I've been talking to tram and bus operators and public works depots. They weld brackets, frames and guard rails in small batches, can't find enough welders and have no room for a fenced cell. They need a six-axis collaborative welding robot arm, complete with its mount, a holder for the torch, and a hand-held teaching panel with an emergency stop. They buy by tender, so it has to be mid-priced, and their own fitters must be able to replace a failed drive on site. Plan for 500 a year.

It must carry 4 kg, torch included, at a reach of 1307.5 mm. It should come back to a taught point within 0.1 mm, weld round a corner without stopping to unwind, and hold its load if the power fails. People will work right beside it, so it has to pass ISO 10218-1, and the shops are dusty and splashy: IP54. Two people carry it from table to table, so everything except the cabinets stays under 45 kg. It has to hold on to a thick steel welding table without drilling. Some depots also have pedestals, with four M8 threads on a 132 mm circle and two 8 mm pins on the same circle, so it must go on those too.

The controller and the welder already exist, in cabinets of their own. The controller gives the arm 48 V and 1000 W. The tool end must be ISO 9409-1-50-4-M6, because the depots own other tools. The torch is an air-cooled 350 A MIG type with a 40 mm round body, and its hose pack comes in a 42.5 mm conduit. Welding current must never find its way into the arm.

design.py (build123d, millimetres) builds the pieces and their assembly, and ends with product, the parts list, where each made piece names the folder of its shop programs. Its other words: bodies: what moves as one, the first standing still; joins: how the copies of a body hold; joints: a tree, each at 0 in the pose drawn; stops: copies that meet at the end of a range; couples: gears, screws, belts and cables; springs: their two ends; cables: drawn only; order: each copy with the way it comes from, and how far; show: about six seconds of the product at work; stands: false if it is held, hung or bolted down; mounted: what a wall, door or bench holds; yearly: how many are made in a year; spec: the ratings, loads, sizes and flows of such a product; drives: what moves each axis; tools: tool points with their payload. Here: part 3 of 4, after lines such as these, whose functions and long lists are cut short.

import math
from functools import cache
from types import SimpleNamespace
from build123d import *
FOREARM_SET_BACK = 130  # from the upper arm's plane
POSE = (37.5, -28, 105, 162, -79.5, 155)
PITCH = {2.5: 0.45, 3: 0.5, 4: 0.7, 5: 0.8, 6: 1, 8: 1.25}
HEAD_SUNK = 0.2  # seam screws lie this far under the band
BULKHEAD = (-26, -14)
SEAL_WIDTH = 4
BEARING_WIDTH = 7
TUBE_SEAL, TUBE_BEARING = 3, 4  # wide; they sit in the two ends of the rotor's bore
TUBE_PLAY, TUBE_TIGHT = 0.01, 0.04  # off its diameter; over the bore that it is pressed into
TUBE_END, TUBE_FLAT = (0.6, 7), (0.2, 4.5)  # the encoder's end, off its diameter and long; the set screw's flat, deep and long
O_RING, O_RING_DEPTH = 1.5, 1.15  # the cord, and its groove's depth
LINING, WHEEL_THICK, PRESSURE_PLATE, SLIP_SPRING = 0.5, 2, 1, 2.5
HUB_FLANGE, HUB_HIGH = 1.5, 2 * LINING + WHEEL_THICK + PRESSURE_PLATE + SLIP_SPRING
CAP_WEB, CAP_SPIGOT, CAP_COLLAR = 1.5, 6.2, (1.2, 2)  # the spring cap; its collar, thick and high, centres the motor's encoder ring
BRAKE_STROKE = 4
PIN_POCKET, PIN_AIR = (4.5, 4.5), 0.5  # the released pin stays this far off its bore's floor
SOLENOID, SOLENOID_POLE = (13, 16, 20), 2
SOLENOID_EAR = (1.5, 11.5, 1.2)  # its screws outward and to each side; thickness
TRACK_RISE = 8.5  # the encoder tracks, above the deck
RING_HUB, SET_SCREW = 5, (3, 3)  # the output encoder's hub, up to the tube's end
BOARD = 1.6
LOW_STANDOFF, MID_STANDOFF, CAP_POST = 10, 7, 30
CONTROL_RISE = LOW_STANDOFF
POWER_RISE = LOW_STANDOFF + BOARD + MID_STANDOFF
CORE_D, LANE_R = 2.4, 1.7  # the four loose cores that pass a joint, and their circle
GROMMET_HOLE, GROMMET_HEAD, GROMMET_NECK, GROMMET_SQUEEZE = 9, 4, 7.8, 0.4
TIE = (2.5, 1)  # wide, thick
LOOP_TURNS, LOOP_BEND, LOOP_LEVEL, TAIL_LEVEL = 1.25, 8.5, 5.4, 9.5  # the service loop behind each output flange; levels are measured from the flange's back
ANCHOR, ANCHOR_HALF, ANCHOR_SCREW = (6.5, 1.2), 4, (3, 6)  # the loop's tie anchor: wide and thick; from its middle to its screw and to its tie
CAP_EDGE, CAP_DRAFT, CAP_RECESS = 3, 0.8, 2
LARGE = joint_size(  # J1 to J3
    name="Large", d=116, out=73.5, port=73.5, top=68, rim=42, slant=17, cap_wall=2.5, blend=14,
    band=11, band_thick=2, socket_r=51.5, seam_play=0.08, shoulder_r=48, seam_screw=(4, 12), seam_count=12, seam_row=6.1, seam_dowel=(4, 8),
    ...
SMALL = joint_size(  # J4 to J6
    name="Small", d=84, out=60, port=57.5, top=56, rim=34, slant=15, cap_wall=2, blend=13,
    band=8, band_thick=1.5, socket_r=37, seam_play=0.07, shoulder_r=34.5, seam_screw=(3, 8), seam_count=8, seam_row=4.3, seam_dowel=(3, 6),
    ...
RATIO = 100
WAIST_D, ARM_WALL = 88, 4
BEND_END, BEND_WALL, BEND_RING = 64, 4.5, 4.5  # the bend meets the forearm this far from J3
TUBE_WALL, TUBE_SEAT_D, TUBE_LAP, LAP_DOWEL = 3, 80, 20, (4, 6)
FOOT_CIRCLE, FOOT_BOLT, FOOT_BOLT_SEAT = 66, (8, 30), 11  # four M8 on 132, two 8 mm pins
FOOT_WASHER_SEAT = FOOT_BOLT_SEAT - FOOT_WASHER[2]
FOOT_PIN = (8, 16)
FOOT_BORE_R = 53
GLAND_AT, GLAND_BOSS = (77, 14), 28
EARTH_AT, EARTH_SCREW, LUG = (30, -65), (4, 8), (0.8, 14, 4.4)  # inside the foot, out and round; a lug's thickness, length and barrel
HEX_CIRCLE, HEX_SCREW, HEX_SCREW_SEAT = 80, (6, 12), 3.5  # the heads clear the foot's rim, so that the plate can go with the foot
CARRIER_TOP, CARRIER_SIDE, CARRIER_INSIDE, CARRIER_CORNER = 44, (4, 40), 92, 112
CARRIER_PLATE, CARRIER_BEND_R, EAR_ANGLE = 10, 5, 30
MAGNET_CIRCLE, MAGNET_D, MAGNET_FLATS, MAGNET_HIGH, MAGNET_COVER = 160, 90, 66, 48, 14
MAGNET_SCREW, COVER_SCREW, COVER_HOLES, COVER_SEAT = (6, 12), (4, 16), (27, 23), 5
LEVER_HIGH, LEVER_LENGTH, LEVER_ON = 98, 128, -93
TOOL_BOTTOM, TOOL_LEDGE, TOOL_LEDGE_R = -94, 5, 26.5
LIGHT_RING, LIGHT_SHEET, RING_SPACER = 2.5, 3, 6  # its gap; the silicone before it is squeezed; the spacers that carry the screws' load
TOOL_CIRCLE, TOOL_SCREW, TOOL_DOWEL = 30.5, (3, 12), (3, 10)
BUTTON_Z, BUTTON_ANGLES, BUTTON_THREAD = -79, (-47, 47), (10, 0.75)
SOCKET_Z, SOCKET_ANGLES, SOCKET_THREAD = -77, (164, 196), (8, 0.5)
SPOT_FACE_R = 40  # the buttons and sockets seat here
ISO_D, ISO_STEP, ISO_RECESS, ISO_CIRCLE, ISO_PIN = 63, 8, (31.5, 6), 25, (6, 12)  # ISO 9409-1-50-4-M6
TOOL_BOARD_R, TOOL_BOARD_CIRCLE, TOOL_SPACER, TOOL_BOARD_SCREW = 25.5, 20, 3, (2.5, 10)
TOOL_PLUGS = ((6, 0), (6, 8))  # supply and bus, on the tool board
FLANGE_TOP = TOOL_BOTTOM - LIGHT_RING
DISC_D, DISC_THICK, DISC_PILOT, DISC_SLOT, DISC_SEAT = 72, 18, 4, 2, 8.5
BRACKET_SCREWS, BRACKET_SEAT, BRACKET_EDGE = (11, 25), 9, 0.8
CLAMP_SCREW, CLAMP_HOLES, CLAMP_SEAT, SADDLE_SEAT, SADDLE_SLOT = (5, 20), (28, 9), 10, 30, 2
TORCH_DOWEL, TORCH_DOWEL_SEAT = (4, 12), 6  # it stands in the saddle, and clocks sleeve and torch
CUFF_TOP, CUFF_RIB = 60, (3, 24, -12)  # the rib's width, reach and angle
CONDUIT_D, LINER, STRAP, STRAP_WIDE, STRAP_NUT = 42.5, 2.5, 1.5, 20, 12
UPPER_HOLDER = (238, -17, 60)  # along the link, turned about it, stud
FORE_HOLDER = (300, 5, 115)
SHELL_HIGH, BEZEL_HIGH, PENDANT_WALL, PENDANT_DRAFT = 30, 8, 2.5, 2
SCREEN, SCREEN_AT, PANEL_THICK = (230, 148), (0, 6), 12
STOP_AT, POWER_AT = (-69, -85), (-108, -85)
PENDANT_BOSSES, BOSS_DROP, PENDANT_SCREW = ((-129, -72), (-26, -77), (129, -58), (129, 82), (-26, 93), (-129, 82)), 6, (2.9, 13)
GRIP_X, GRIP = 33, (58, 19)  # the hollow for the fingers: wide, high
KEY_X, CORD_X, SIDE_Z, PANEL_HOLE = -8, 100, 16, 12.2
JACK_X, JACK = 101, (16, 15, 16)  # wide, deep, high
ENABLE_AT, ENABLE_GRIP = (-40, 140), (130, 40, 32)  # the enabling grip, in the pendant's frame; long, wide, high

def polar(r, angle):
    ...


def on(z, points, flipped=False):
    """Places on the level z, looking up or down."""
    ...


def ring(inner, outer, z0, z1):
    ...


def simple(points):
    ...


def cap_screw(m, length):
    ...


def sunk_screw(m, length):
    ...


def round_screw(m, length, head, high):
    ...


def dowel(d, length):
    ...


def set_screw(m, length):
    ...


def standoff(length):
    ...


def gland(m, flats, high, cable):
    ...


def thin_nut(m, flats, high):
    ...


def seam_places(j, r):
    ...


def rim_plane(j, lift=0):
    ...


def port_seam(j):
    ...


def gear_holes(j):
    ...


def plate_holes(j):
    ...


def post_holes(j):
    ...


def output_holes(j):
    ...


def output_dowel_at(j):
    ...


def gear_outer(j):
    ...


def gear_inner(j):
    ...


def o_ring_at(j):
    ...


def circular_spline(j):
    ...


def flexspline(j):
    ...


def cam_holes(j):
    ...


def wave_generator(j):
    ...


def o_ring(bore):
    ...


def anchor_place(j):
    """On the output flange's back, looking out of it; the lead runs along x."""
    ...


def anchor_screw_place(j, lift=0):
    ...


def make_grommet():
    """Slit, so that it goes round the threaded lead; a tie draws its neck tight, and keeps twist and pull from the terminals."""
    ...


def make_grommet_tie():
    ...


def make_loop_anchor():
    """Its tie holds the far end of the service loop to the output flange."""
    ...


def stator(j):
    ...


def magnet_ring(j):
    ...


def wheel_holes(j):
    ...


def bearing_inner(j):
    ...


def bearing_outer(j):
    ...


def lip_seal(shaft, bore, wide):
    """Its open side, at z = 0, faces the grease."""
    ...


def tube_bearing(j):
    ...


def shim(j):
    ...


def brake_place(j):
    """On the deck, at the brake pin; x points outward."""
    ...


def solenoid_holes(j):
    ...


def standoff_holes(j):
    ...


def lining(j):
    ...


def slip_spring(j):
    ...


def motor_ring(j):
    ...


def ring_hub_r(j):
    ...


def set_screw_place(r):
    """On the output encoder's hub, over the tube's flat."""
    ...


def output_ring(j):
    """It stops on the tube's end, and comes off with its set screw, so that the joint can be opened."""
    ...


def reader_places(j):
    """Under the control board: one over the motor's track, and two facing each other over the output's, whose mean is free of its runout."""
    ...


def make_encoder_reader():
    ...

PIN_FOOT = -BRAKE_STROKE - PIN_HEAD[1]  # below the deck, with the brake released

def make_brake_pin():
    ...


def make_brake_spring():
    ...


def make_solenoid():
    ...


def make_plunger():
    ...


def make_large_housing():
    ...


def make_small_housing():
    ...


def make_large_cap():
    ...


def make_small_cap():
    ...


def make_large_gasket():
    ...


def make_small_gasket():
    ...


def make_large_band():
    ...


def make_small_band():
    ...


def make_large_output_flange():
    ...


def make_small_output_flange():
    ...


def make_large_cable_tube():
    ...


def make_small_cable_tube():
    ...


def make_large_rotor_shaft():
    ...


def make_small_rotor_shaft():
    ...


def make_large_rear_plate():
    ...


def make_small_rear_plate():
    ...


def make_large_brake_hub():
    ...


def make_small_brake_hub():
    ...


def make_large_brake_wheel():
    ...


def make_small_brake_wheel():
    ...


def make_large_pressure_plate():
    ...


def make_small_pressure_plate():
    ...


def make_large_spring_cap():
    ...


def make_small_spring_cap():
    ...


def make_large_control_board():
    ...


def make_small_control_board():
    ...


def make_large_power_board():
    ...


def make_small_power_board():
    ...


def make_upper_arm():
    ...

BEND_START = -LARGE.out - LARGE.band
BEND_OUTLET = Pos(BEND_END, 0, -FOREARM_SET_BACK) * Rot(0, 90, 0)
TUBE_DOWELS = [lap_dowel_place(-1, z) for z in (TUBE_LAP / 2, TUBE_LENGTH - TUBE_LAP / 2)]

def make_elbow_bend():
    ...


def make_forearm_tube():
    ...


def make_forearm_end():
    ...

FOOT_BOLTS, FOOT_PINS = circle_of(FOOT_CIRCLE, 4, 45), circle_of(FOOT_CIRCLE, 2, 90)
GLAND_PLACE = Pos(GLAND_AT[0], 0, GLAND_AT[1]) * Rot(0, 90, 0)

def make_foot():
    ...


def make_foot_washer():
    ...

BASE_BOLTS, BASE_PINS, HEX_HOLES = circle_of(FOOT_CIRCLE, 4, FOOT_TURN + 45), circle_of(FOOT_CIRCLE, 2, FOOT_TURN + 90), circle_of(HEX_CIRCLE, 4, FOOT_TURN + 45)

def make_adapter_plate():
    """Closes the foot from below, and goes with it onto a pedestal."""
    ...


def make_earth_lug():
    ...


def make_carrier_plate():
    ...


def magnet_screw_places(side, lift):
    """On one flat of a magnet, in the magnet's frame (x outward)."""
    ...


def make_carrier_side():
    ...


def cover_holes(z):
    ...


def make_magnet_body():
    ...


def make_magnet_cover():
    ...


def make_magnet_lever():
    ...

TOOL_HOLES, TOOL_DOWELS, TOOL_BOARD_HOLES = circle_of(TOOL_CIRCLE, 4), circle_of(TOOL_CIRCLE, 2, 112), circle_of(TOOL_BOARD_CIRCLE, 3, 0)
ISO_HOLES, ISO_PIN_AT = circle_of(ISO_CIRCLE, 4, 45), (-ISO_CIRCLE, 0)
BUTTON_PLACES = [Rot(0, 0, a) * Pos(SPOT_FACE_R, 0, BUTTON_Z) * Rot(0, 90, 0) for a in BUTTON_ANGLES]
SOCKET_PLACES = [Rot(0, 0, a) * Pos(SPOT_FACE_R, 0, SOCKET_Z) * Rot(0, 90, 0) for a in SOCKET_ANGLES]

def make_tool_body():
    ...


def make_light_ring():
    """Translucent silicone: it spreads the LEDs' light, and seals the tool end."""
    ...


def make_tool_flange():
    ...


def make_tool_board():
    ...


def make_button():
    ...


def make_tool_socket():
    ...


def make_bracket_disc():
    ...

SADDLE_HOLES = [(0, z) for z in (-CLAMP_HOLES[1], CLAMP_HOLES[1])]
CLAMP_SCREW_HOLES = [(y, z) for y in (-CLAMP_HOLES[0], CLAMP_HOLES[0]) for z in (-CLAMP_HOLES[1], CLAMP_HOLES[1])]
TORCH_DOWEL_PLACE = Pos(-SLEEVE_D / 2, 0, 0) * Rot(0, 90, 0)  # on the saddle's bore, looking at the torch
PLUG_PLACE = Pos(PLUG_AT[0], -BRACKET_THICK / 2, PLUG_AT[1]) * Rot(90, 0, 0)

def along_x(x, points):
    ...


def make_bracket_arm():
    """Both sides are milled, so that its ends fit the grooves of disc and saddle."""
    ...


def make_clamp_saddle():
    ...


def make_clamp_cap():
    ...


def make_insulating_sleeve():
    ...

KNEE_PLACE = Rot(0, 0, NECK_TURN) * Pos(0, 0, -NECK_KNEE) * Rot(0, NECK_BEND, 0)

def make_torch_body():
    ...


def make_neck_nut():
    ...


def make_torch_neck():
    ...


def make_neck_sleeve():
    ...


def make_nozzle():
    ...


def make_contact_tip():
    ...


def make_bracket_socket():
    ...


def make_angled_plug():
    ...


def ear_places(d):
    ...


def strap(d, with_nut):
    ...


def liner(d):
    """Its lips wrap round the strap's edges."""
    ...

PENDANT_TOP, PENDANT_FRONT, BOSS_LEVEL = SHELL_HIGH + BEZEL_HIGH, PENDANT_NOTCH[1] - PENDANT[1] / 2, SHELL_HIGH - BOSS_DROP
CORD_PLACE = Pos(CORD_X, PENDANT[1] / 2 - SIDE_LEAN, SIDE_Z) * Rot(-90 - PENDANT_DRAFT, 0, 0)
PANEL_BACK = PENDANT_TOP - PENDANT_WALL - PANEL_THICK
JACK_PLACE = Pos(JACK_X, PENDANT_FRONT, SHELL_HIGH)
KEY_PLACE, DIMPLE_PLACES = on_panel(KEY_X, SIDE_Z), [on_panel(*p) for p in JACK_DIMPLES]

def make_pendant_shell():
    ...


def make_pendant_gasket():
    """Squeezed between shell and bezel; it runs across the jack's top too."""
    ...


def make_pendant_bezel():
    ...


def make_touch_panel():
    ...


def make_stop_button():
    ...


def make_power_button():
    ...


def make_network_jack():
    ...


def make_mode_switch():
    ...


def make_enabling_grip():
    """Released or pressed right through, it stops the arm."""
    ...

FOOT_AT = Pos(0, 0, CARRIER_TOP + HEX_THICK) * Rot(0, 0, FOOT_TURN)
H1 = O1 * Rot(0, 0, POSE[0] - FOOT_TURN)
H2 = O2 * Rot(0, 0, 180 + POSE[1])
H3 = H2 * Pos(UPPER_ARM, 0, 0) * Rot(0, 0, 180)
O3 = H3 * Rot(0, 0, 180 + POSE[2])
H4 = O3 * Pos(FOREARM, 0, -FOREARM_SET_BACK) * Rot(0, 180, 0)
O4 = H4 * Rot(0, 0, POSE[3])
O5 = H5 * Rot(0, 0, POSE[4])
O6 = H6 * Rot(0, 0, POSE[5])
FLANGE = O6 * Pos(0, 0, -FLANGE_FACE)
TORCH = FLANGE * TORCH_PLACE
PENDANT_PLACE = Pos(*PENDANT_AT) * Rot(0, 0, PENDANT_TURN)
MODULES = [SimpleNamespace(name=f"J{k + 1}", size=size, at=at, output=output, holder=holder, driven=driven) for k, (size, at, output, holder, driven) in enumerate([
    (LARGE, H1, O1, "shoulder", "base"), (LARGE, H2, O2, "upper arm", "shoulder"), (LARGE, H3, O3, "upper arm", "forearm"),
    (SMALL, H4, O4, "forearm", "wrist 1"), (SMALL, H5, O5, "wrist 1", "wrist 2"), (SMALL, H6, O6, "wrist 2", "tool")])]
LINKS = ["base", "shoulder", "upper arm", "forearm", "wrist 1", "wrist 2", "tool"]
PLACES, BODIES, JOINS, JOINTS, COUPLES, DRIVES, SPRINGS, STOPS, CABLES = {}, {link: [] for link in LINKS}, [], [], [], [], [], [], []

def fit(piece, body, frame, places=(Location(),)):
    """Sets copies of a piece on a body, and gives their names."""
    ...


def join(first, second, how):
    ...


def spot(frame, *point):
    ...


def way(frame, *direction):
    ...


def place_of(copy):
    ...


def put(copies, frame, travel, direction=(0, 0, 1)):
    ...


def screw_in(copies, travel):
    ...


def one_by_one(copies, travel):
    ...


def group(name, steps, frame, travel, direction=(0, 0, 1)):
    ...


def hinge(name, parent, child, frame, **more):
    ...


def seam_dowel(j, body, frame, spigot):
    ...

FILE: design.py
def build_module(m, index):
    """Places one joint module, and gives the steps that build it on the bench."""
    # Every screw in metal, here and at the seams, goes in with medium-strength thread locker
    j, at, back = m.size, m.at, (0, 0, -1)
    rotor, brake = f"{m.name} rotor", f"{m.name} brake pin"

    def fixed(piece, places=(Location(),)):
        return fit(piece.format(j.name), m.holder, at, places)

    def spinning(piece, places=(Location(),)):
        return fit(piece.format(j.name), rotor, at, places)

    def driven(piece, places=(Location(),)):
        return fit(piece.format(j.name), m.driven, m.output, places)

    def stacked(*heights):
        return [Pos(0, 0, j.shaft_end + z) for z in heights]

    case, coil, seal = fixed("{} housing"), fixed("{} stator"), fixed("{} shaft seal", [Pos(0, 0, BULKHEAD[0])])
    shaft, magnets = spinning("{} rotor shaft"), spinning("{} magnet ring")
    tube_seal, tube_race = spinning("{} tube seal", [Pos(0, 0, j.nose)]), spinning("{} tube bearing", stacked(-TUBE_BEARING))
    seats = [Pos(0, 0, BULKHEAD[1] - BEARING_WIDTH), Pos(0, 0, j.rear_bearing)]
    inner, outer = spinning("{} bearing inner ring", seats), fixed("{} bearing outer ring", seats)
    washer, plate = fixed("{} shim", [Pos(0, 0, j.rear_bearing + BEARING_WIDTH)]), fixed("{} rear plate")
    cam, cup, race = spinning("{} wave generator"), driven("{} flexspline"), driven("{} roller bearing inner ring")
    reducer = fixed("{} roller bearing outer ring") + fixed("{} circular spline") + cup + race
    packing = fixed("{} O-ring", [Pos(0, 0, o_ring_at(j)[1])])
    flange, key, tube = driven("{} output flange"), driven("{} output dowel", on(j.web_back, [output_dowel_at(j)])), driven("{} cable tube")
    face_ring = driven("{} flange O-ring", [Pos(0, 0, j.face - O_RING_DEPTH + O_RING / 2)])
    pin_at = brake_place(j) * Pos(0, 0, PIN_FOOT)
    spring, pin = fixed("Brake spring", [pin_at * Pos(0, 0, -PIN_AIR)]), fit("Brake pin", brake, at, [pin_at])
    solenoid, plunger = fixed("Brake solenoid", [brake_place(j)]), fit("Brake plunger", brake, at, [brake_place(j)])
    # The wheel slips at 0.35 x 2 x the spring's force x the linings' mean radius: 293 N m at J1 to J3, which is 1.75 times J2's greatest load and under the
    # reducer's momentary 369 N m, and 28 N m at the wrist. At each start the controller loads every set brake with its motor, and stays off if the encoder sees it slip.
    linings = spinning("{} brake lining", stacked(0, LINING + WHEEL_THICK))
    clutch = [*spinning("{} brake hub", stacked(0)), linings[0], *spinning("{} brake wheel", stacked(LINING)), linings[1],
              *spinning("{} pressure plate", stacked(2 * LINING + WHEEL_THICK)), *spinning("{} slip spring", stacked(HUB_HIGH - SLIP_SPRING))]
    carrier, motor_track = spinning("{} spring cap", stacked(HUB_HIGH)), spinning("{} motor encoder ring", stacked(HUB_HIGH))
    track_at = m.output * Pos(0, 0, j.deck + TRACK_RISE)
    track, grub = fit(f"{j.name} output encoder ring", m.driven, track_at), fit("Set screw", m.driven, track_at, [set_screw_place(ring_hub_r(j) - TUBE_FLAT[0] - TUBE_PLAY / 2)])
    control, readers = fixed("{} control board", [Pos(0, 0, j.deck + CONTROL_RISE)]), fixed("Encoder reader", reader_places(j))
    power_z = j.deck + POWER_RISE
    power, grommet, tie = fixed("{} power board", [Pos(0, 0, power_z)]), *(fixed(piece, [Pos(0, 0, power_z + BOARD)]) for piece in ("Grommet", "Grommet tie"))
    steps = [
        {"put": case}, put(coil, at, 90), put(seal, at, 60, back),
        *group(f"{m.name} rotor set", [{"put": shaft}, put(magnets, at, 50), put([inner[0], outer[0]], at, 25, back), put([inner[1], outer[1]], at, 20),
                                       put(tube_seal, at, 10, back), put(tube_race, at, 10)], at, 110),
        put(washer, at, 60), put(plate, at, 70), screw_in(fixed("{} plate screw", on(j.deck, plate_holes(j))), 60),
        put(cam, at, 60, back), screw_in(spinning("{} cam screw", on(j.nose - j.cam[1], cam_holes(j), True)), 60),
        *group(f"{m.name} reducer", [{"put": reducer}, {"put": packing, "in_place": "opened"}], at, 60, back),
        screw_in(fixed("{} reducer screw", on(j.face + j.flange_at, gear_holes(j), True)), 55),
        *group(f"{m.name} output", [{"put": flange}, put(key, at, 15), seam_dowel(j, m.driven, m.output * Pos(0, 0, -j.out), flange), put(tube, at, 135, back),
                                    put(face_ring, at, 135)], at, 140, back),
        screw_in(driven("{} output screw", on(j.web_back, output_holes(j), True)), 25),
        *[put([copy], at, 40) for copy in clutch],
        *group(f"{m.name} motor encoder", [{"put": carrier}, put(motor_track, at, 10)], at, 40),
        screw_in(spinning("{} wheel screw", on(j.shaft_end + HUB_HIGH + CAP_WEB, wheel_holes(j))), 45), put(track, at, 35), screw_in(grub, 10),
        # The pin is pressed home in the plunger on the bench, where both ends can be backed; it goes in between the spokes, with its spring greased into its pocket
        *group(f"{m.name} brake set", [{"put": solenoid + plunger}, put(pin, at, 20, back), put(spring, at, 20, back)], at, 50),
        screw_in(fixed("Solenoid screw", on(j.deck + SOLENOID_EAR[2], solenoid_holes(j))), 40),
        screw_in(fixed("Low standoff", [Rot(0, 0, j.standoff_first + 360 * k / j.fold) * Pos(j.standoff_r, 0, j.deck) for k in range(j.fold)]), 40),
        screw_in(fixed("Cap post", [Rot(0, 0, j.post_first + 360 * k / j.fold) * Pos(j.post_r, 0, j.deck) for k in range(j.fold)]), 40),
        *group(f"{m.name} control", [{"put": control}, put(readers, at, 10, back)], at, 35),
        screw_in(fixed("Mid standoff", on(j.deck + CONTROL_RISE + BOARD, standoff_holes(j))), 35),
        put(power, at, 30), screw_in(fixed("Board screw", on(power_z + BOARD, standoff_holes(j))), 25),
        # The finished lead goes down the tube, plug first; then it is gripped at the board, laid in its loop, and tied to the flange
        screw_in(grommet, 10), {"put": tie, "in_place": "tied"},
        screw_in(driven("Loop anchor", [anchor_place(j)]), 10), screw_in(driven("Anchor screw", [anchor_screw_place(j, ANCHOR[1])]), 15)]
    lid, seal_ring = fixed("{} cap"), fixed("{} cap gasket", [rim_plane(j).location])
    m.closing = [*group(f"{m.name} cover", [{"put": lid}, put(seal_ring, at * rim_plane(j).location, 10, back)], at, 50), screw_in(fixed("{} cap screw", on(j.top - CAP_RECESS, post_holes(j))), 15)]

    for first, second, how in ((coil, case, "glue"), (magnets, shaft, "glue"), (motor_track, carrier, "glue"), (seal_ring, lid, "glue"), (seal, case, "press"), (inner + tube_seal, shaft, "press"),
                               (key + tube, flange, "press"), (pin, plunger, "press"), (readers, control, "solder"), (grommet, power, "snap"), (tie, grommet, "tie")):
        join(first, second, how)
    limit = 165 if m.name == "J3" else 360
    # The controller ends the range, and keeps the arm clear of its base and conduit within it
    hinge(m.name, LINKS[index], LINKS[index + 1], at, range=[-limit - POSE[index], limit - POSE[index]])
    hinge(rotor, m.holder, rotor, at)
    # J1 and J2 turn their housings on a standing output, the others their outputs
    COUPLES.append({"follows": rotor, "drive": m.name, "ratio": RATIO if m.holder == LINKS[index + 1] else -RATIO, "between": cam + cup, "unit": True})
    # Rated: the reducer's highest average torque; speed: the axis's highest. The controller's limits on both stand above "drives".
    DRIVES.append({"joint": m.name, "by": coil + magnets, "rated": j.rated, "peak": j.peak, "speed": j.speed, "brake": True})
    # Drawn with the power on: the solenoid holds the pin down. Without it the spring lifts the pin's head between the wheel's spokes.
    JOINTS.append({"name": f"{m.name} brake", "type": "slide", "on": m.holder, "moves": brake, "at": spot(at * pin_at, 0, 0, 0), "axis": way(at, 0, 0, 1),
                   "range": [0, BRAKE_STROKE], "holds_by": solenoid + plunger})
    STOPS.extend([{"joint": f"{m.name} brake", "at": 0, "between": plunger + solenoid}, {"joint": f"{m.name} brake", "at": BRAKE_STROKE, "between": pin + solenoid}])
    SPRINGS.append({"copy": spring[0], "from": [m.holder, spot(at * pin_at, 0, 0, -PIN_AIR)], "to": [brake, spot(at * pin_at, 0, 0, PIN_POCKET[1])]})
    return steps


BANDS = []


def seam(j, body, frame):
    """The radial screws of one seam; its band goes on last."""
    BANDS.append({"put": fit(f"{j.name} band", body, frame), "in_place": "opened"})
    return one_by_one(fit(f"{j.name} seam screw", body, frame, seam_places(j, j.lip_r - HEAD_SUNK)), 20)


def output_seam(m):
    return seam(m.size, m.driven, m.output * Pos(0, 0, -m.size.out))


LUG_PLACES = [Pos(*polar(*EARTH_AT), k * LUG[0]) * Rot(0, 0, turn) for k, turn in enumerate((20, 140))]  # the base cable's earth, and the arm's


def build_base():
    world, magnets = Location(), [Rot(0, 0, 90 + 120 * k) * Pos(MAGNET_CIRCLE, 0) for k in range(3)]
    plate = fit("Carrier plate", "base", Pos(0, 0, CARRIER_TOP - CARRIER_PLATE))
    sides = fit("Carrier side", "base", world, [Rot(0, 0, 120 * k) for k in range(3)])
    join(sides, plate, "weld")  # MAG fillets from below
    steps = [{"put": plate}, *[put([side], place_of(side), 30, (0, -1, 0)) for side in sides]]
    for k, at in enumerate(magnets, 1):
        body, lever = fit("Magnet body", "base", at), fit("Magnet lever", f"lever {k}", at * Rot(0, 0, LEVER_ON))
        hinge(f"magnet {k}", "base", f"lever {k}", at * Pos(0, 0, MAGNET_HIGH), range=[0, 180], holds_by=body + lever)  # the detent inside the magnet
        steps += [put(body + fit("Magnet cover", "base", at) + lever, at, 60), screw_in(fit("Magnet cover screw", "base", at, cover_holes(MAGNET_HIGH + MAGNET_COVER - COVER_SEAT)), 18)]
        steps += [screw_in(fit("Magnet screw", "base", at, magnet_screw_places(side, CARRIER_SIDE[0])), 16) for side in (-1, 1)]
    adapter, pins = fit("Adapter plate", "base", Pos(0, 0, CARRIER_TOP)), fit("Foot pin", "base", world, on(CARRIER_TOP + 2, BASE_PINS))
    join(pins, adapter, "press")
    earth = [put(fit("Earth lug", "base", FOOT_AT, [place]), world, 10) for place in LUG_PLACES]
    earth.append(screw_in(fit("Earth screw", "base", FOOT_AT * LUG_PLACES[1] * Pos(0, 0, LUG[0])), 15))
    return steps + [
        put(adapter, world, 80), screw_in(fit("Adapter screw", "base", world, on(CARRIER_TOP + HEX_SCREW_SEAT, HEX_HOLES)), 25), put(pins, world, 20), *earth,
        *group("foot", [{"put": fit("Foot", "base", FOOT_AT)}, screw_in(fit("Base gland", "base", FOOT_AT * GLAND_PLACE), 15)], world, 70),
        put(fit("Foot washer", "base", FOOT_AT, on(FOOT_WASHER_SEAT, FOOT_BOLTS)), world, 80), screw_in(fit("Foot bolt", "base", FOOT_AT, on(FOOT_BOLT_SEAT, FOOT_BOLTS)), 80)]


def build_arm():
    j1, j2, j3, j4, j5, j6 = MODULES
    bench = [build_module(m, k) for k, m in enumerate(MODULES)]
    low, high, wrist = H2 * port_seam(LARGE), H3 * port_seam(LARGE), H4 * port_seam(SMALL)
    bend, tube, end = fit("Elbow bend", "forearm", O3), fit("Forearm tube", "forearm", O3 * BEND_OUTLET), fit("Forearm end", "forearm", wrist)
    arm, dowels = fit("Upper arm", "upper arm", low), fit("Lap dowel", "forearm", O3 * BEND_OUTLET, [p * Pos(0, 0, -LAP_DOWEL[1]) for p in TUBE_DOWELS])
    join(bend + end, tube, "glue")  # epoxy, 20 mm laps
    join(dowels, tube, "press")
    return [
        *group("J1", bench[0], H1, 30), *output_seam(j1), *group("J2", bench[1], H2, 30), *output_seam(j2),
        *group("upper link", [{"put": arm}, *[seam_dowel(LARGE, "upper arm", end_at, arm) for end_at in (low, high)]], low, 30), *seam(LARGE, "upper arm", low),
        *group("J3", bench[2], low, 30), *seam(LARGE, "upper arm", high),
        *group("forearm", [{"put": bend}, put(tube, O3, 30, (1, 0, 0)), put(end, O3, 30, (1, 0, 0)), screw_in(dowels, 10), seam_dowel(SMALL, "forearm", wrist, end)], O3, 30, (0, 0, -1)),
        *output_seam(j3),
        *group("J4", bench[3], O3, 25, (1, 0, 0)), *seam(SMALL, "forearm", wrist),
        *group("J5", bench[4], O4, 25, (0, 0, -1)), *output_seam(j4), *group("J6", bench[5], O5, 25, (0, 0, -1)), *output_seam(j5),
        *group("tool end", build_tool_end(), O6, 25, (0, 0, -1)), *output_seam(j6), *BANDS, *[step for m in MODULES for step in m.closing]]


def build_tool_end():
    board_z = FLANGE_TOP + TOOL_SPACER
    flange, dowels = fit("Tool flange", "tool", O6), fit("Tool dowel", "tool", O6, on(FLANGE_TOP - 4.5, TOOL_DOWELS))
    join(dowels, flange, "press")
    return [
        {"put": flange}, put(dowels, O6, 15), put(fit("Ring spacer", "tool", O6, on(FLANGE_TOP, TOOL_HOLES)), O6, 15),
        put(fit("Light ring", "tool", O6, [Pos(0, 0, FLANGE_TOP + (LIGHT_RING - LIGHT_SHEET) / 2)]), O6, 15),
        put(fit("Board spacer", "tool", O6, on(FLANGE_TOP, TOOL_BOARD_HOLES)), O6, 15), put(fit("Tool board", "tool", O6, [Pos(0, 0, board_z)]), O6, 15),
        screw_in(fit("Tool board screw", "tool", O6, on(board_z + BOARD, TOOL_BOARD_HOLES)), 15), put(fit("Tool body", "tool", O6), O6, 20),
        screw_in(fit("Tool screw", "tool", O6, on(TOOL_BOTTOM + TOOL_LEDGE, TOOL_HOLES)), 45),
        *one_by_one(fit("Button", "tool", O6, BUTTON_PLACES) + fit("Tool socket", "tool", O6, SOCKET_PLACES), 20)]


def build_torch():
    def on_flange(piece, places=(Location(),)):
        return fit(piece, "tool", FLANGE, places)

    def in_holder(piece, places=(Location(),)):
        return fit(piece, "tool", TORCH, places)

    disc, pin = on_flange("Bracket disc"), on_flange("Flange pin", on(-ISO_PIN[1] / 2, [ISO_PIN_AT]))
    sleeve, body, lid = in_holder("Insulating sleeve"), in_holder("Torch body"), in_holder("Clamp cap")
    saddle_piece, key = in_holder("Clamp saddle"), in_holder("Torch dowel", [TORCH_DOWEL_PLACE * Pos(0, 0, -TORCH_DOWEL_SEAT)])
    join(pin, disc, "press")
    join(key, saddle_piece, "press")
    join(sleeve, lid + body, "clamp")
    bracket = [
        {"put": on_flange("Bracket arm")}, put(disc, FLANGE, 10), screw_in(on_flange("Bracket screw", on(-BRACKET_SEAT, [(x, 0) for x in BRACKET_SCREWS])), 35), put(pin, FLANGE, 15),
        put(saddle_piece, TORCH, 10, (1, 0, 0)), screw_in(in_holder("Saddle screw", along_x(-SADDLE_SEAT, SADDLE_HOLES)), 50), screw_in(key, 15)]
    neck = in_holder("Neck nut") + in_holder("Torch neck") + in_holder("Neck sleeve") + in_holder("Nozzle", [KNEE_PLACE]) + in_holder("Contact tip", [KNEE_PLACE])
    return [
        *group("bracket", bracket, FLANGE, 15, (0, 0, -1)), screw_in(on_flange("Flange screw", on(-DISC_SEAT, ISO_HOLES, True)), 30),
        *group("torch", [{"put": body}, put(sleeve, TORCH, 70, (0, 0, -1))], TORCH, 40, (1, 0, 0)), put(lid, TORCH, 40, (1, 0, 0)),
        screw_in(in_holder("Clamp screw", along_x(CLAMP_SEAT, CLAMP_SCREW_HOLES)), 45), put(neck, TORCH, 25, (0, 0, -1)),
        put(on_flange("Bracket socket", [PLUG_PLACE]) + on_flange("Angled plug", [PLUG_PLACE]), FLANGE * PLUG_PLACE, 15)]


def holder_frames(link, d, along, turn, stud):
    """The clamp on a link and the one on the conduit, each with x toward the stud between them."""
    near = link * Pos(along, 0, 0) * Rot(turn, 0, 0) * Location(Plane((0, 0, 0), (0, -1, 0), (1, 0, 0)))
    reach = (d + CONDUIT_D) / 2 + 2 * (LINER + STRAP + 2) + stud
    return near, near * Pos(reach, 0, 0) * Rot(0, 0, 180)


UPPER_CLAMP, UPPER_GUIDE = holder_frames(H2, WAIST_D, *UPPER_HOLDER)
FORE_CLAMP, FORE_GUIDE = holder_frames(O3 * Pos(0, 0, -FOREARM_SET_BACK), SMALL.d, *FORE_HOLDER)


def build_holder(name, body, link, d, near, far):
    def halves(piece, frame):
        other = [Rot(0, 0, 180)]
        return fit(f"{piece} clamp strap", body, frame) + fit(f"{piece} clamp liner", body, frame), fit(f"{piece} clamp back", body, frame, other) + fit(f"{piece} clamp liner", body, frame, other)

    def screws(size, frame):
        return screw_in(fit("Pipe clamp screw", body, frame * Rot(0, 0, 180), ear_places(size)), 70)

    (front, back), (cradle, bow) = halves(name, near), halves("Conduit", far)
    join([front[1], back[1]], [link], "clamp")
    for steel, rubber in (cradle, bow):
        join([rubber], [steel], "clamp")  # the liner's lips hold it on its strap
    stud = fit(f"{name} stud", body, near, [Pos(d / 2 + LINER + STRAP + 2, 0, 0) * Rot(0, -90, 0)])
    nuts = [fit("Stud nut", body, frame, along_x(size / 2 + LINER + STRAP + STRAP_NUT, [(0, 0)])) for frame, size in ((near, d), (far, CONDUIT_D))]
    return [put(front, near, 50, (1, 0, 0)), put(back, near, 50, (-1, 0, 0)), screws(d, near), put(stud, near, 15, (1, 0, 0)), put(nuts[0], near, 120, (1, 0, 0)), put(nuts[1], near, 20, (1, 0, 0)),
            put(cradle, near, 15, (1, 0, 0)), put(bow, near, 15, (1, 0, 0)), screws(CONDUIT_D, far)]


STOP_PLACE, POWER_PLACE = Pos(*STOP_AT, PENDANT_TOP), Pos(*POWER_AT, PENDANT_TOP)
UNDER_WALL = Pos(0, 0, -PENDANT_WALL) * Rot(180, 0, 0)


def build_pendant():
    def inside(piece, places=(Location(),)):
        return fit(piece, "base", PENDANT_PLACE, places)

    bezel, panel = inside("Pendant bezel"), inside("Touch panel")
    shell, seal = inside("Pendant shell"), inside("Pendant gasket", [Pos(0, 0, SHELL_HIGH)])
    join(panel, bezel, "glue")  # a closed frame of adhesive tape
    join(seal, shell, "glue")
    front = [{"put": bezel}, put(panel, PENDANT_PLACE, 20, (0, 0, -1)), screw_in(inside("Stop button", [STOP_PLACE]), 35), screw_in(inside("Stop nut", [STOP_PLACE * UNDER_WALL]), 30),
             screw_in(inside("Power button", [POWER_PLACE]), 25), screw_in(inside("Switch nut", [POWER_PLACE * UNDER_WALL]), 22)]
    return group("pendant", [
        {"put": shell}, *one_by_one(inside("Mode switch", [KEY_PLACE]) + inside("Pendant gland", [CORD_PLACE]), 30),
        screw_in(inside("Switch nut", [KEY_PLACE * UNDER_WALL]), 22), screw_in(inside("Gland nut", [CORD_PLACE * UNDER_WALL]), 22), screw_in(inside("Network jack", [JACK_PLACE]), 22),
        screw_in(seal, 10), *group("pendant front", front, PENDANT_PLACE, 40), screw_in(inside("Pendant screw", on(BOSS_LEVEL - PENDANT_WALL, PENDANT_BOSSES, True)), 40)], PENDANT_PLACE, 50) + [
        put(inside("Enabling grip", [Pos(*ENABLE_AT)]), PENDANT_PLACE, 50)]


ORDER = [*build_base(), *build_arm(), *build_torch(), *build_holder("Upper arm", "upper arm", "Upper arm-1", WAIST_D, UPPER_CLAMP, UPPER_GUIDE),
         *build_holder("Forearm", "forearm", "Forearm tube-1", SMALL.d, FORE_CLAMP, FORE_GUIDE), *build_pendant()]


# ================================================================ wiring
X, Y, Z = Vector(1, 0, 0), Vector(0, 1, 0), Vector(0, 0, 1)
ENTRY, PLUG_ENTRY, PLUG_TOP = 3, 1.8, 4  # a terminal's, a side plug's and a top plug's mouth, above its board
CORES = ("red rubber", "black rubber", "#a4b82c rubber", "blue rubber")  # +48 V, 0 V, earth, and the joints' bus with both stop lines
CORE_NETS, BUS_CORE = ("+48V", "GND", "PE"), 3
POLES = ("PH3", "PH2", "PH1", "GND", "+48V", "PE")  # in this order on every board
TUBE_POLES = POLES[3:]
LANES = [polar(LANE_R, angle) for angle in (45, -45, 135, -135)]  # where each core lies in the bundle
LOOP_START = 90 + 360 * LOOP_TURNS + 45  # the way that a lead leaves the tube, so that its loop ends at the anchor
BUS_ANGLE, BUS_OUT = 220, 4  # the bus plug on the tube's side stands this much further out than the terminal
BRAKE_PLUG = (-3, SOLENOID[1] / 2 + 6, 6)  # from the brake pin, outward and to the side; its top


def terminal_x(j):
    """The mouths of the terminals that face the port, and of those that face the cable tube."""
    return j.wire_x - j.turn_r, 0.56 * j.board_r + 1.5


def pole_y(j, net):
    return (POLES.index(net) - 2.5) * j.terminal_pitch


def thermistor_y(j):
    return pole_y(j, "PH2") - j.terminal_pitch / 2


def run(body, frame, *points):
    return [[body, spot(frame, *p), way(frame, *d)] for p, d in points]


def backward(points):
    return [[body, p, [-v for v in d]] for body, p, d in points[::-1]]


def cable(d, finish, *runs):
    CABLES.append({"d": d, "finish": finish, "through": [p for points in runs for p in points]})


def from_tube_terminal(m, core):
    """From the power board up over the grommet, and down into it."""
    j, top, (x, y) = m.size, m.size.deck + POWER_RISE + BOARD, LANES[core]
    crest = top + GROMMET_HEAD + j.turn_r
    if core == BUS_CORE or m is MODULES[-1]:  # J6's lead is thin, and all of it ends in the plug
        u, v = tuple((Rot(0, 0, 180 - BUS_ANGLE) * Pos(x, y)).position)[:2]
        rise = run(m.holder, m.at * Rot(0, 0, BUS_ANGLE - 180), ((-terminal_x(j)[1] - BUS_OUT, CORE_D * (core != BUS_CORE), top + PLUG_ENTRY), X), ((u - j.turn_r, v, crest), X))
    else:
        rise = run(m.holder, m.at, ((-terminal_x(j)[1], (TUBE_POLES.index(CORE_NETS[core]) - 1) * j.terminal_pitch, top + ENTRY), X), ((x - j.turn_r, y, crest), X))
    return rise + run(m.holder, m.at, ((x, y, top + GROMMET_HEAD), -Z))


def through_joint(m, core):
    """From the power board down the cable tube, in which the cores lie loose and twist, and round the service loop to its anchor."""
    j, (u, v), r = m.size, LANES[core], LOOP_BEND
    start, level, first = m.output * Rot(0, 0, LOOP_START), j.back - LOOP_LEVEL + u, r * (1 + math.sqrt(2))
    top, foot, lay = j.tube_top, j.back - LOOP_LEVEL + r, (m.at.inverse() * start).orientation.Z
    points = from_tube_terminal(m, core)
    for k in range(3):
        points += run(m.holder, m.at * Rot(0, 0, lay * k / 3), ((u, v, top + (foot - top) * k / 3), -Z))
    points += run(m.driven, start, ((u, v, foot), -Z), ((r, v, level), X), ((2 * r + v, -r, level), -Y))
    count = round(6 * LOOP_TURNS)
    for k in range(count + 1):
        at = start * Rot(0, 0, -45 - 360 * LOOP_TURNS * k / count)
        points += run(m.driven, at, ((first + (j.anchor_r - first) * k / count + v, 0, level), -Y))
    return points + run(m.driven, m.output, ((ANCHOR_HALF + TIE[0], j.anchor_r + v, level), X))

def down_channel(m, core, end):
    """From the power board down the housing's channel, to the level end."""
    j, top = m.size, m.size.deck + POWER_RISE + BOARD
    if core == BUS_CORE:
        x, side, level = j.wire_x - 0.5, math.copysign(j.channel - 1.6, j.bus_plug[1]), top + PLUG_ENTRY + 0.8
        heading = Vector(polar(1, j.bus_plug[2]))
        lead = [((*j.bus_plug[:2], top + PLUG_ENTRY), heading), (Vector(x, side, level) - heading * j.turn_r, heading)]
    else:
        x, side, level = j.wire_x, pole_y(j, CORE_NETS[core]), top + ENTRY
        lead = [((terminal_x(j)[0], side, level), X)]
    return run(m.holder, m.at, *lead, ((x, side, level - j.turn_r), -Z), ((x, side, end), -Z)), side


def from_port_terminal(m, core):
    """From the power board out of the side port, into a link."""
    j, (z, y), r = m.size, LANES[core], m.size.turn_r
    points, side = down_channel(m, core, z + r)
    return points + run(m.holder, m.at, ((j.wire_x + r, side, z), X), ((j.port + 40, y, z), X))


def joint_to_joint(m, core, beyond):
    """A joint's own lead: from its anchor the tail turns back under the loop, and goes up the channel of the joint beyond."""
    j, (points, side) = m.size, down_channel(beyond, core, beyond.size.ledge - 4)
    half, x, level = (j.anchor_r + LANES[core][1] - side) / 2, ANCHOR_HALF + TIE[0], j.back - TAIL_LEVEL
    return through_joint(m, core) + run(m.driven, m.output, ((x + half, side + half, level), -Y), ((x, side, level), -X)) + backward(points)


def to_winding(m, d, finish, y, level):
    j, r = m.size, m.size.turn_r
    coil, end = j.stack_top + j.winding / 2, math.sqrt((j.winding_d / 2) ** 2 - y * y)
    cable(d, finish, run(m.holder, m.at, ((terminal_x(j)[0], y, level), X), ((j.wire_x, y, level - r), -Z), ((j.wire_x, y, coil + r), -Z), ((j.wire_x - r, y, coil), -X), ((end, y, coil), -X)))


def wire_up():
    j1, j2, j3, j4, j5, j6 = MODULES
    board_top, lug_end = FLANGE_TOP + TOOL_SPACER + BOARD, (LUG[1], 0, LUG[2] / 2)
    for core, finish in enumerate(CORES):
        u, v = LANES[core]
        # J1's lead is the base cable's own cores; their slack in the foot lets J1 be lifted clear of its seam
        gland_end, slack = ((GLAND_AT[0] - 8, -v, GLAND_AT[1] + u), -X), [((-30 - v, 0, 30 + u), -Y), ((0, -34 - v, 42 + u), X), ((38 + v, 0, 55 + u), Y)]
        if core == CORE_NETS.index("PE"):
            cable(CORE_D, finish, run("base", FOOT_AT, gland_end, ((FOOT_BORE_R, -v, GLAND_AT[1] + u), -X)), run("base", FOOT_AT * LUG_PLACES[0], (lug_end, -X)))
            foot = run("base", FOOT_AT * LUG_PLACES[1], (lug_end, X)) + run("base", FOOT_AT, ((-5, 2, 10), Y), ((-18, 15, 20), -X), *slack)
        else:
            foot = run("base", FOOT_AT, gland_end, ((45, -v, GLAND_AT[1] + u), -X), ((0, 24 + v, 20 + u), -X), *slack)
        cable(CORE_D, finish, foot, backward(through_joint(j1, core)))
        cable(CORE_D, finish, from_port_terminal(j2, core), backward(from_port_terminal(j3, core)))
        elbow = run("forearm", O3, ((30, 24 + v, BEND_START - 25 + u), (0.6, -0.6, -0.5)), ((BEND_END, v, u - FOREARM_SET_BACK), X))
        cable(CORE_D, finish, through_joint(j3, core), elbow, backward(from_port_terminal(j4, core)))
        for m, beyond in ((j2, j1), (j4, j5), (j5, j6)):
            cable(CORE_D, finish, joint_to_joint(m, core, beyond))
    for core, (x, y), r in zip((0, BUS_CORE), TOOL_PLUGS, (15, 18)):  # the tail is long enough to be plugged in with the seam 70 mm open
        level, turn = board_top + PLUG_TOP + SMALL.turn_r, x - SMALL.turn_r
        cable(CORE_D, CORES[core], through_joint(j6, core), run("tool", O6, ((r, 10, level + 2), -Y), ((turn, -r, level), -X), ((turn - (r + y) / 2, (y - r) / 2, level), Y),
                                                                ((turn, y, level), X), ((x, y, level - SMALL.turn_r), -Z)))
    for m in MODULES:
        j, top = m.size, POWER_RISE + BOARD
        for k, finish in enumerate(("yellow rubber", "green rubber", "white rubber"), 1):
            to_winding(m, 2.8 if j is LARGE else 1.4, finish, pole_y(j, f"PH{k}"), j.deck + top + ENTRY)
        to_winding(m, 1, "grey rubber", thermistor_y(j), j.deck + CONTROL_RISE + BOARD + PLUG_ENTRY)
        for side, finish in zip((-0.6, 0.6), CORES):
            x, start, end, crest = BRAKE_PLUG[0] + side, j.brake_side * 5, j.brake_side * BRAKE_PLUG[1], top + BRAKE_PLUG[2]
            cable(0.8, finish, run(m.holder, m.at * brake_place(j), ((x, start, SOLENOID[2]), Z), ((x, start, crest), Z), ((x, (start + end) / 2, crest + 4.5), j.brake_side * Y), ((x, end, crest), -Z)))
    for angle in BUTTON_ANGLES:
        for y, finish in zip((-0.5, 0.5), CORES):
            cable(0.8, finish, run("tool", O6 * Rot(0, 0, angle), ((SPOT_FACE_R - 11, y, BUTTON_Z), -X), ((20, y, board_top + 4), -Z)))
    for angle in SOCKET_ANGLES:
        cable(2.4, "grey rubber", run("tool", O6 * Rot(0, 0, angle), ((SPOT_FACE_R - 10, 0, SOCKET_Z), -X), ((19, 0, board_top + 4), -Z)))
    world = Location()
    cable(10, "black rubber", run("base", FOOT_AT, ((GLAND_AT[0] - 8, 0, GLAND_AT[1]), X), ((GLAND_AT[0] + 30, 0, GLAND_AT[1]), X)),
          run("base", world, ((-125, 344, 12), (-0.8, 0.6, -0.1)), ((-232, 388, 5), (-1, 0, 0)), ((-302, 368, 5), (-0.9, -0.4, 0))))
    cable(6, "black rubber", run("tool", FLANGE * PLUG_PLACE, ((0, -30, 35), -Y)),
          run("tool", TORCH, ((-119, -47, 14), (0.7, -0.1, -0.7)), ((-20, -48, -39), X), ((50, -42, 6), (0.4, 0.2, 0.9)), ((20, -10, CUFF_TOP - 4), (-0.5, 0.4, 0.8))))
    cable(CONDUIT_D, "black plastic", run("tool", TORCH, ((0, 0, CUFF_TOP), Z)), run("wrist 2", world, ((358, -446, 782), (-0.1, -0.2, 1))),
          run("forearm", world, ((225, -434, 958), (-0.8, 0.3, 0.6)), ((78, -320, 1042), (-0.6, 0.8, 0.2)), ((19, -157, 1054), (-0.1, 1, -0.1))), run("forearm", FORE_GUIDE, ((0, 0, 0), -Z)),
          run("upper arm", world, ((-204, 251, 760), (-0.3, 0.5, -0.8)), ((-116, 343, 534), (0.7, 0.1, -0.7))), run("upper arm", UPPER_GUIDE, ((0, 0, 0), -Z)),
          run("base", world, ((-105, 260, 172), (-0.9, 0.1, -0.4)), ((-330, 300, CONDUIT_D / 2 + 3), (-0.8, 0, -0.5))))
    cable(6, "black rubber", run("base", PENDANT_PLACE * CORD_PLACE, ((0, 0, -8), Z), ((0, 0, 22), Z)), run("base", PENDANT_PLACE, ((CORD_X + 60, 190, 3), (0.8, 0.6, 0))))
    cable(6, "black rubber", run("base", PENDANT_PLACE, ((ENABLE_AT[0] + ENABLE_GRIP[0] / 2, ENABLE_AT[1], 14), X), ((CORD_X + 10, 200, 3), (0.8, 0.6, 0))))
    plugs_y, under, behind = SCREEN_AT[1] - SCREEN[1] / 2 + 10, PANEL_BACK, SCREEN_AT[1] + SCREEN[1] / 2 + 11
    for side, finish in zip((-1, 1), CORES):
        x, y = STOP_AT[0] + 1.2 * side, behind - 1.2 * side  # a two-core lead for each break contact, round the panel to the cord
        cable(1.8, "yellow rubber", run("base", PENDANT_PLACE, ((x, STOP_AT[1] + 7.3, 15), Y), ((x, behind - 35, 15), Y), ((x + 20, y - 15, 15), X), ((-15, y - 13, 16), X), ((GRIP_X, y, 28), X),
                                        ((CORD_X - 14, y - 8, 18), X)), run("base", PENDANT_PLACE * CORD_PLACE, ((1.7 * side, -0.8, -8), Z)))
        cable(1.2, finish, run("base", PENDANT_PLACE, ((POWER_AT[0] + side, POWER_AT[1], PENDANT_TOP - 18), -Z), ((POWER_AT[0] + side, POWER_AT[1] + 9, 12), Y), ((POWER_AT[0] + side, plugs_y - 8, under), Z)))
        cable(1.2, finish, run("base", PENDANT_PLACE * KEY_PLACE, ((side, 0, -20), -Z)), run("base", PENDANT_PLACE, ((KEY_X + side, plugs_y, under), Z)))
        cable(1.6, finish, run("base", PENDANT_PLACE * CORD_PLACE, ((side, 1.7, -8), -Z)), run("base", PENDANT_PLACE, ((CORD_X + side, 80, SIDE_Z - 2), -Y), ((CORD_X + side, 70, under), Z)))
    cable(2, "blue rubber", run("base", PENDANT_PLACE * CORD_PLACE, ((0, -0.2, -8), -Z)), run("base", PENDANT_PLACE, ((CORD_X + 5, 78, SIDE_Z), -Y), ((CORD_X + 6, 68, under), Z)))
    cable(2, "grey rubber", run("base", PENDANT_PLACE, ((JACK_X, PENDANT_FRONT + JACK[1], 15), Y), ((JACK_X, plugs_y, under), Z)))


wire_up()


def copies(piece, shape):
    return [place * shape for place in PLACES[piece]]


if __name__ == "__main__":
    assembly = Compound(children=[
        *copies("Carrier plate", make_carrier_plate()),  # Carrier plate
        *copies("Carrier side", make_carrier_side()),  # Carrier side
        *copies("Magnet body", make_magnet_body()),  # Magnet body
        *copies("Magnet cover", make_magnet_cover()),  # Magnet cover
        *copies("Magnet lever", make_magnet_lever()),  # Magnet lever
        *copies("Magnet cover screw", cap_screw(*COVER_SCREW)),  # Magnet cover screw
        *copies("Magnet screw", round_screw(*MAGNET_SCREW, 10.5, 3.3)),  # Magnet screw
        *copies("Adapter plate", make_adapter_plate()),  # Adapter plate
        *copies("Adapter screw", cap_screw(*HEX_SCREW)),  # Adapter screw
        *copies("Earth lug", make_earth_lug()),  # Earth lug
        *copies("Earth screw", round_screw(*EARTH_SCREW, 8, 3.1)),  # Earth screw
        *copies("Foot pin", dowel(*FOOT_PIN)),  # Foot pin
        *copies("Foot", make_foot()),  # Foot
        *copies("Foot washer", make_foot_washer()),  # Foot washer
        *copies("Foot bolt", cap_screw(*FOOT_BOLT)),  # Foot bolt
        *copies("Base gland", gland(16, 19, 25, 10)),  # Base gland
        *copies("Large housing", make_large_housing()),  # Large housing
        *copies("Large cap", make_large_cap()),  # Large cap
        *copies("Large cap gasket", make_large_gasket()),  # Large cap gasket
        *copies("Large cap screw", round_screw(3, LARGE.cap_screw, 5.7, 1.65)),  # Large cap screw
        *copies("Large band", make_large_band()),  # Large band
        *copies("Large seam screw", sunk_screw(*LARGE.seam_screw)),  # Large seam screw
        *copies("Large seam dowel", dowel(*LARGE.seam_dowel)),  # Large seam dowel
        *copies("Large stator", stator(LARGE)),  # Large stator
        *copies("Large magnet ring", magnet_ring(LARGE)),  # Large magnet ring
        *copies("Large rotor shaft", make_large_rotor_shaft()),  # Large rotor shaft
        *copies("Large bearing inner ring", bearing_inner(LARGE)),  # Large bearing inner ring
        *copies("Large bearing outer ring", bearing_outer(LARGE)),  # Large bearing outer ring
        *copies("Large shaft seal", lip_seal(LARGE.bearing[0], LARGE.seal_d, SEAL_WIDTH)),  # Large shaft seal
        *copies("Large tube seal", lip_seal(LARGE.tube[0], LARGE.tube_bearing[1], TUBE_SEAL)),  # Large tube seal
        *copies("Large tube bearing", tube_bearing(LARGE)),  # Large tube bearing
        *copies("Large shim", shim(LARGE)),  # Large shim
        *copies("Large rear plate", make_large_rear_plate()),  # Large rear plate
        *copies("Large plate screw", cap_screw(*LARGE.plate_screw)),  # Large plate screw
        *copies("Large wave generator", wave_generator(LARGE)),  # Large wave generator
        *copies("Large cam screw", cap_screw(*LARGE.shaft_screw)),  # Large cam screw
        *copies("Large flexspline", flexspline(LARGE)),  # Large flexspline
        *copies("Large circular spline", circular_spline(LARGE)),  # Large circular spline
        *copies("Large roller bearing outer ring", gear_outer(LARGE)),  # Large roller bearing outer ring
        *copies("Large roller bearing inner ring", gear_inner(LARGE)),  # Large roller bearing inner ring
        *copies("Large O-ring", o_ring(2 * o_ring_at(LARGE)[0])),  # Large O-ring
        *copies("Large flange O-ring", o_ring(LARGE.face_ring)),  # Large flange O-ring
        *copies("Large reducer screw", cap_screw(*LARGE.gear_screw)),  # Large reducer screw
        *copies("Large output flange", make_large_output_flange()),  # Large output flange
        *copies("Large output screw", cap_screw(*LARGE.output_screw)),  # Large output screw
        *copies("Large output dowel", dowel(*LARGE.output_dowel)),  # Large output dowel
        *copies("Large cable tube", make_large_cable_tube()),  # Large cable tube
        *copies("Large brake hub", make_large_brake_hub()),  # Large brake hub
        *copies("Large brake lining", lining(LARGE)),  # Large brake lining
        *copies("Large pressure plate", make_large_pressure_plate()),  # Large pressure plate
        *copies("Large slip spring", slip_spring(LARGE)),  # Large slip spring
        *copies("Large spring cap", make_large_spring_cap()),  # Large spring cap
        *copies("Large brake wheel", make_large_brake_wheel()),  # Large brake wheel
        *copies("Large wheel screw", round_screw(*LARGE.wheel_screw, 5.7, 1.65)),  # Large wheel screw
        *copies("Large motor encoder ring", motor_ring(LARGE)),  # Large motor encoder ring
        *copies("Large output encoder ring", output_ring(LARGE)),  # Large output encoder ring
        *copies("Large control board", make_large_control_board()),  # Large control board
        *copies("Large power board", make_large_power_board()),  # Large power board
        *copies("Small housing", make_small_housing()),  # Small housing
        *copies("Small cap", make_small_cap()),  # Small cap
        *copies("Small cap gasket", make_small_gasket()),  # Small cap gasket
        *copies("Small cap screw", round_screw(3, SMALL.cap_screw, 5.7, 1.65)),  # Small cap screw
        *copies("Small band", make_small_band()),  # Small band
        *copies("Small seam screw", sunk_screw(*SMALL.seam_screw)),  # Small seam screw
        *copies("Small seam dowel", dowel(*SMALL.seam_dowel)),  # Small seam dowel
        *copies("Small stator", stator(SMALL)),  # Small stator
        *copies("Small magnet ring", magnet_ring(SMALL)),  # Small magnet ring
        *copies("Small rotor shaft", make_small_rotor_shaft()),  # Small rotor shaft
        *copies("Small bearing inner ring", bearing_inner(SMALL)),  # Small bearing inner ring
        *copies("Small bearing outer ring", bearing_outer(SMALL)),  # Small bearing outer ring
        *copies("Small shaft seal", lip_seal(SMALL.bearing[0], SMALL.seal_d, SEAL_WIDTH)),  # Small shaft seal
        *copies("Small tube seal", lip_seal(SMALL.tube[0], SMALL.tube_bearing[1], TUBE_SEAL)),  # Small tube seal
        *copies("Small tube bearing", tube_bearing(SMALL)),  # Small tube bearing
        *copies("Small shim", shim(SMALL)),  # Small shim
        *copies("Small rear plate", make_small_rear_plate()),  # Small rear plate
        *copies("Small plate screw", cap_screw(*SMALL.plate_screw)),  # Small plate screw
        *copies("Small wave generator", wave_generator(SMALL)),  # Small wave generator
        *copies("Small cam screw", cap_screw(*SMALL.shaft_screw)),  # Small cam screw
        *copies("Small flexspline", flexspline(SMALL)),  # Small flexspline
        *copies("Small circular spline", circular_spline(SMALL)),  # Small circular spline
        *copies("Small roller bearing outer ring", gear_outer(SMALL)),  # Small roller bearing outer ring
        *copies("Small roller bearing inner ring", gear_inner(SMALL)),  # Small roller bearing inner ring
        *copies("Small O-ring", o_ring(2 * o_ring_at(SMALL)[0])),  # Small O-ring
        *copies("Small flange O-ring", o_ring(SMALL.face_ring)),  # Small flange O-ring
        *copies("Small reducer screw", cap_screw(*SMALL.gear_screw)),  # Small reducer screw
        *copies("Small output flange", make_small_output_flange()),  # Small output flange
        *copies("Small output screw", cap_screw(*SMALL.output_screw)),  # Small output screw
        *copies("Small output dowel", dowel(*SMALL.output_dowel)),  # Small output dowel
        *copies("Small cable tube", make_small_cable_tube()),  # Small cable tube
        *copies("Small brake hub", make_small_brake_hub()),  # Small brake hub
        *copies("Small brake lining", lining(SMALL)),  # Small brake lining
        *copies("Small pressure plate", make_small_pressure_plate()),  # Small pressure plate
        *copies("Small slip spring", slip_spring(SMALL)),  # Small slip spring
        *copies("Small spring cap", make_small_spring_cap()),  # Small spring cap
        *copies("Small brake wheel", make_small_brake_wheel()),  # Small brake wheel
        *copies("Small wheel screw", round_screw(*SMALL.wheel_screw, 4.7, 1.4)),  # Small wheel screw
        *copies("Small motor encoder ring", motor_ring(SMALL)),  # Small motor encoder ring
        *copies("Small output encoder ring", output_ring(SMALL)),  # Small output encoder ring
        *copies("Small control board", make_small_control_board()),  # Small control board
        *copies("Small power board", make_small_power_board()),  # Small power board
        *copies("Grommet", make_grommet()),  # Grommet
        *copies("Grommet tie", make_grommet_tie()),  # Grommet tie
        *copies("Loop anchor", make_loop_anchor()),  # Loop anchor
        *copies("Anchor screw", round_screw(*ANCHOR_SCREW, 5.7, 1.65)),  # Anchor screw
        *copies("Brake pin", make_brake_pin()),  # Brake pin
        *copies("Brake spring", make_brake_spring()),  # Brake spring
        *copies("Brake solenoid", make_solenoid()),  # Brake solenoid
        *copies("Brake plunger", make_plunger()),  # Brake plunger
        *copies("Solenoid screw", cap_screw(2.5, 6)),  # Solenoid screw
        *copies("Encoder reader", make_encoder_reader()),  # Encoder reader
        *copies("Set screw", set_screw(*SET_SCREW)),  # Set screw
        *copies("Low standoff", standoff(LOW_STANDOFF)),  # Low standoff
        *copies("Mid standoff", standoff(MID_STANDOFF)),  # Mid standoff
        *copies("Cap post", standoff(CAP_POST)),  # Cap post
        *copies("Board screw", round_screw(3, 6, 5.6, 2.4)),  # Board screw
        *copies("Upper arm", make_upper_arm()),  # Upper arm
        *copies("Elbow bend", make_elbow_bend()),  # Elbow bend
        *copies("Forearm tube", make_forearm_tube()),  # Forearm tube
        *copies("Forearm end", make_forearm_end()),  # Forearm end
        *copies("Lap dowel", dowel(*LAP_DOWEL)),  # Lap dowel
        *copies("Tool body", make_tool_body()),  # Tool body
        *copies("Light ring", make_light_ring()),  # Light ring
        *copies("Ring spacer", simple(ring(1.6, RING_SPACER / 2, 0, LIGHT_RING))),  # Ring spacer
        *copies("Tool flange", make_tool_flange()),  # Tool flange
        *copies("Tool dowel", dowel(*TOOL_DOWEL)),  # Tool dowel
        *copies("Tool screw", cap_screw(*TOOL_SCREW)),  # Tool screw
        *copies("Tool board", make_tool_board()),  # Tool board
        *copies("Board spacer", simple(ring(1.35, 2.5, 0, TOOL_SPACER))),  # Board spacer
        *copies("Tool board screw", round_screw(*TOOL_BOARD_SCREW, 5, 2.1)),  # Tool board screw
        *copies("Button", make_button()),  # Button
        *copies("Tool socket", make_tool_socket()),  # Tool socket
        *copies("Bracket disc", make_bracket_disc()),  # Bracket disc
        *copies("Flange pin", dowel(*ISO_PIN)),  # Flange pin
        *copies("Flange screw", cap_screw(6, 16)),  # Flange screw
        *copies("Bracket arm", make_bracket_arm()),  # Bracket arm
        *copies("Bracket screw", cap_screw(6, 16)),  # Bracket screw
        *copies("Clamp saddle", make_clamp_saddle()),  # Clamp saddle
        *copies("Saddle screw", cap_screw(6, 14)),  # Saddle screw
        *copies("Torch dowel", dowel(*TORCH_DOWEL)),  # Torch dowel
        *copies("Clamp cap", make_clamp_cap()),  # Clamp cap
        *copies("Clamp screw", cap_screw(*CLAMP_SCREW)),  # Clamp screw
        *copies("Insulating sleeve", make_insulating_sleeve()),  # Insulating sleeve
        *copies("Torch body", make_torch_body()),  # Torch body
        *copies("Neck nut", make_neck_nut()),  # Neck nut
        *copies("Torch neck", make_torch_neck()),  # Torch neck
        *copies("Neck sleeve", make_neck_sleeve()),  # Neck sleeve
        *copies("Nozzle", make_nozzle()),  # Nozzle
        *copies("Contact tip", make_contact_tip()),  # Contact tip
        *copies("Bracket socket", make_bracket_socket()),  # Bracket socket
        *copies("Angled plug", make_angled_plug()),  # Angled plug
        *copies("Upper arm clamp strap", strap(WAIST_D, True)),  # Upper arm clamp strap
        *copies("Upper arm clamp back", strap(WAIST_D, False)),  # Upper arm clamp back
        *copies("Upper arm clamp liner", liner(WAIST_D)),  # Upper arm clamp liner
        *copies("Forearm clamp strap", strap(SMALL.d, True)),  # Forearm clamp strap
        *copies("Forearm clamp back", strap(SMALL.d, False)),  # Forearm clamp back
        *copies("Forearm clamp liner", liner(SMALL.d)),  # Forearm clamp liner
        *copies("Conduit clamp strap", strap(CONDUIT_D, True)),  # Conduit clamp strap
        *copies("Conduit clamp back", strap(CONDUIT_D, False)),  # Conduit clamp back
        *copies("Conduit clamp liner", liner(CONDUIT_D)),  # Conduit clamp liner
        *copies("Pipe clamp screw", round_screw(5, 16, 9.5, 3.7)),  # Pipe clamp screw
        *copies("Upper arm stud", simple(ring(0, 4, -UPPER_HOLDER[2], 0))),  # Upper arm stud
        *copies("Forearm stud", simple(ring(0, 4, -FORE_HOLDER[2], 0))),  # Forearm stud
        *copies("Stud nut", thin_nut(8, 13, 4)),  # Stud nut
        *copies("Pendant shell", make_pendant_shell()),  # Pendant shell
        *copies("Pendant bezel", make_pendant_bezel()),  # Pendant bezel
        *copies("Pendant gasket", make_pendant_gasket()),  # Pendant gasket
        *copies("Pendant screw", round_screw(*PENDANT_SCREW, 5.5, 2.4)),  # Pendant screw
        *copies("Touch panel", make_touch_panel()),  # Touch panel
        *copies("Stop button", make_stop_button()),  # Stop button
        *copies("Stop nut", thin_nut(16, 19, 3)),  # Stop nut
        *copies("Power button", make_power_button()),  # Power button
        *copies("Network jack", make_network_jack()),  # Network jack
        *copies("Mode switch", make_mode_switch()),  # Mode switch
        *copies("Enabling grip", make_enabling_grip()),  # Enabling grip
        *copies("Switch nut", thin_nut(12, 15, 3)),  # Switch nut
        *copies("Pendant gland", gland(12, 15, 22, 6)),  # Pendant gland
        *copies("Gland nut", thin_nut(12, 15, 3)),  # Gland nut
    ])


# ================================================================ product
WHITE, BLUE, BLACK, SILVER = "#e9e9e4 paint", "#1f5490 plastic", "#1c1e22 paint", "aluminium"
STAINLESS = "stainless steel 304"
ALLOY, CAST = "aluminium 6061-T6", "aluminium A356"


def made(name, material, finish, **more):
    return {name: {"folder": name.lower().replace(" ", "_"), "material": material, "finish": finish, **more}}


def bought(name, what, finish=None, material=None, grams=None, **more):
    given = {"finish": finish, "material": material, "grams": grams, **more}
    return {name: {"bought": what, **{key: value for key, value in given.items() if value is not None}}}


def screw(name, standard, size, finish="blackened steel"):
    return bought(name, f"{standard} M{size[0]}x{size[1]}", finish)


def thread(place, d, depth, male=False, pitch=None):
    return {"male": male, "d": d, "pitch": pitch or PITCH[d], "from": spot(place, 0, 0, 0), "to": spot(place, 0, 0, -depth)}
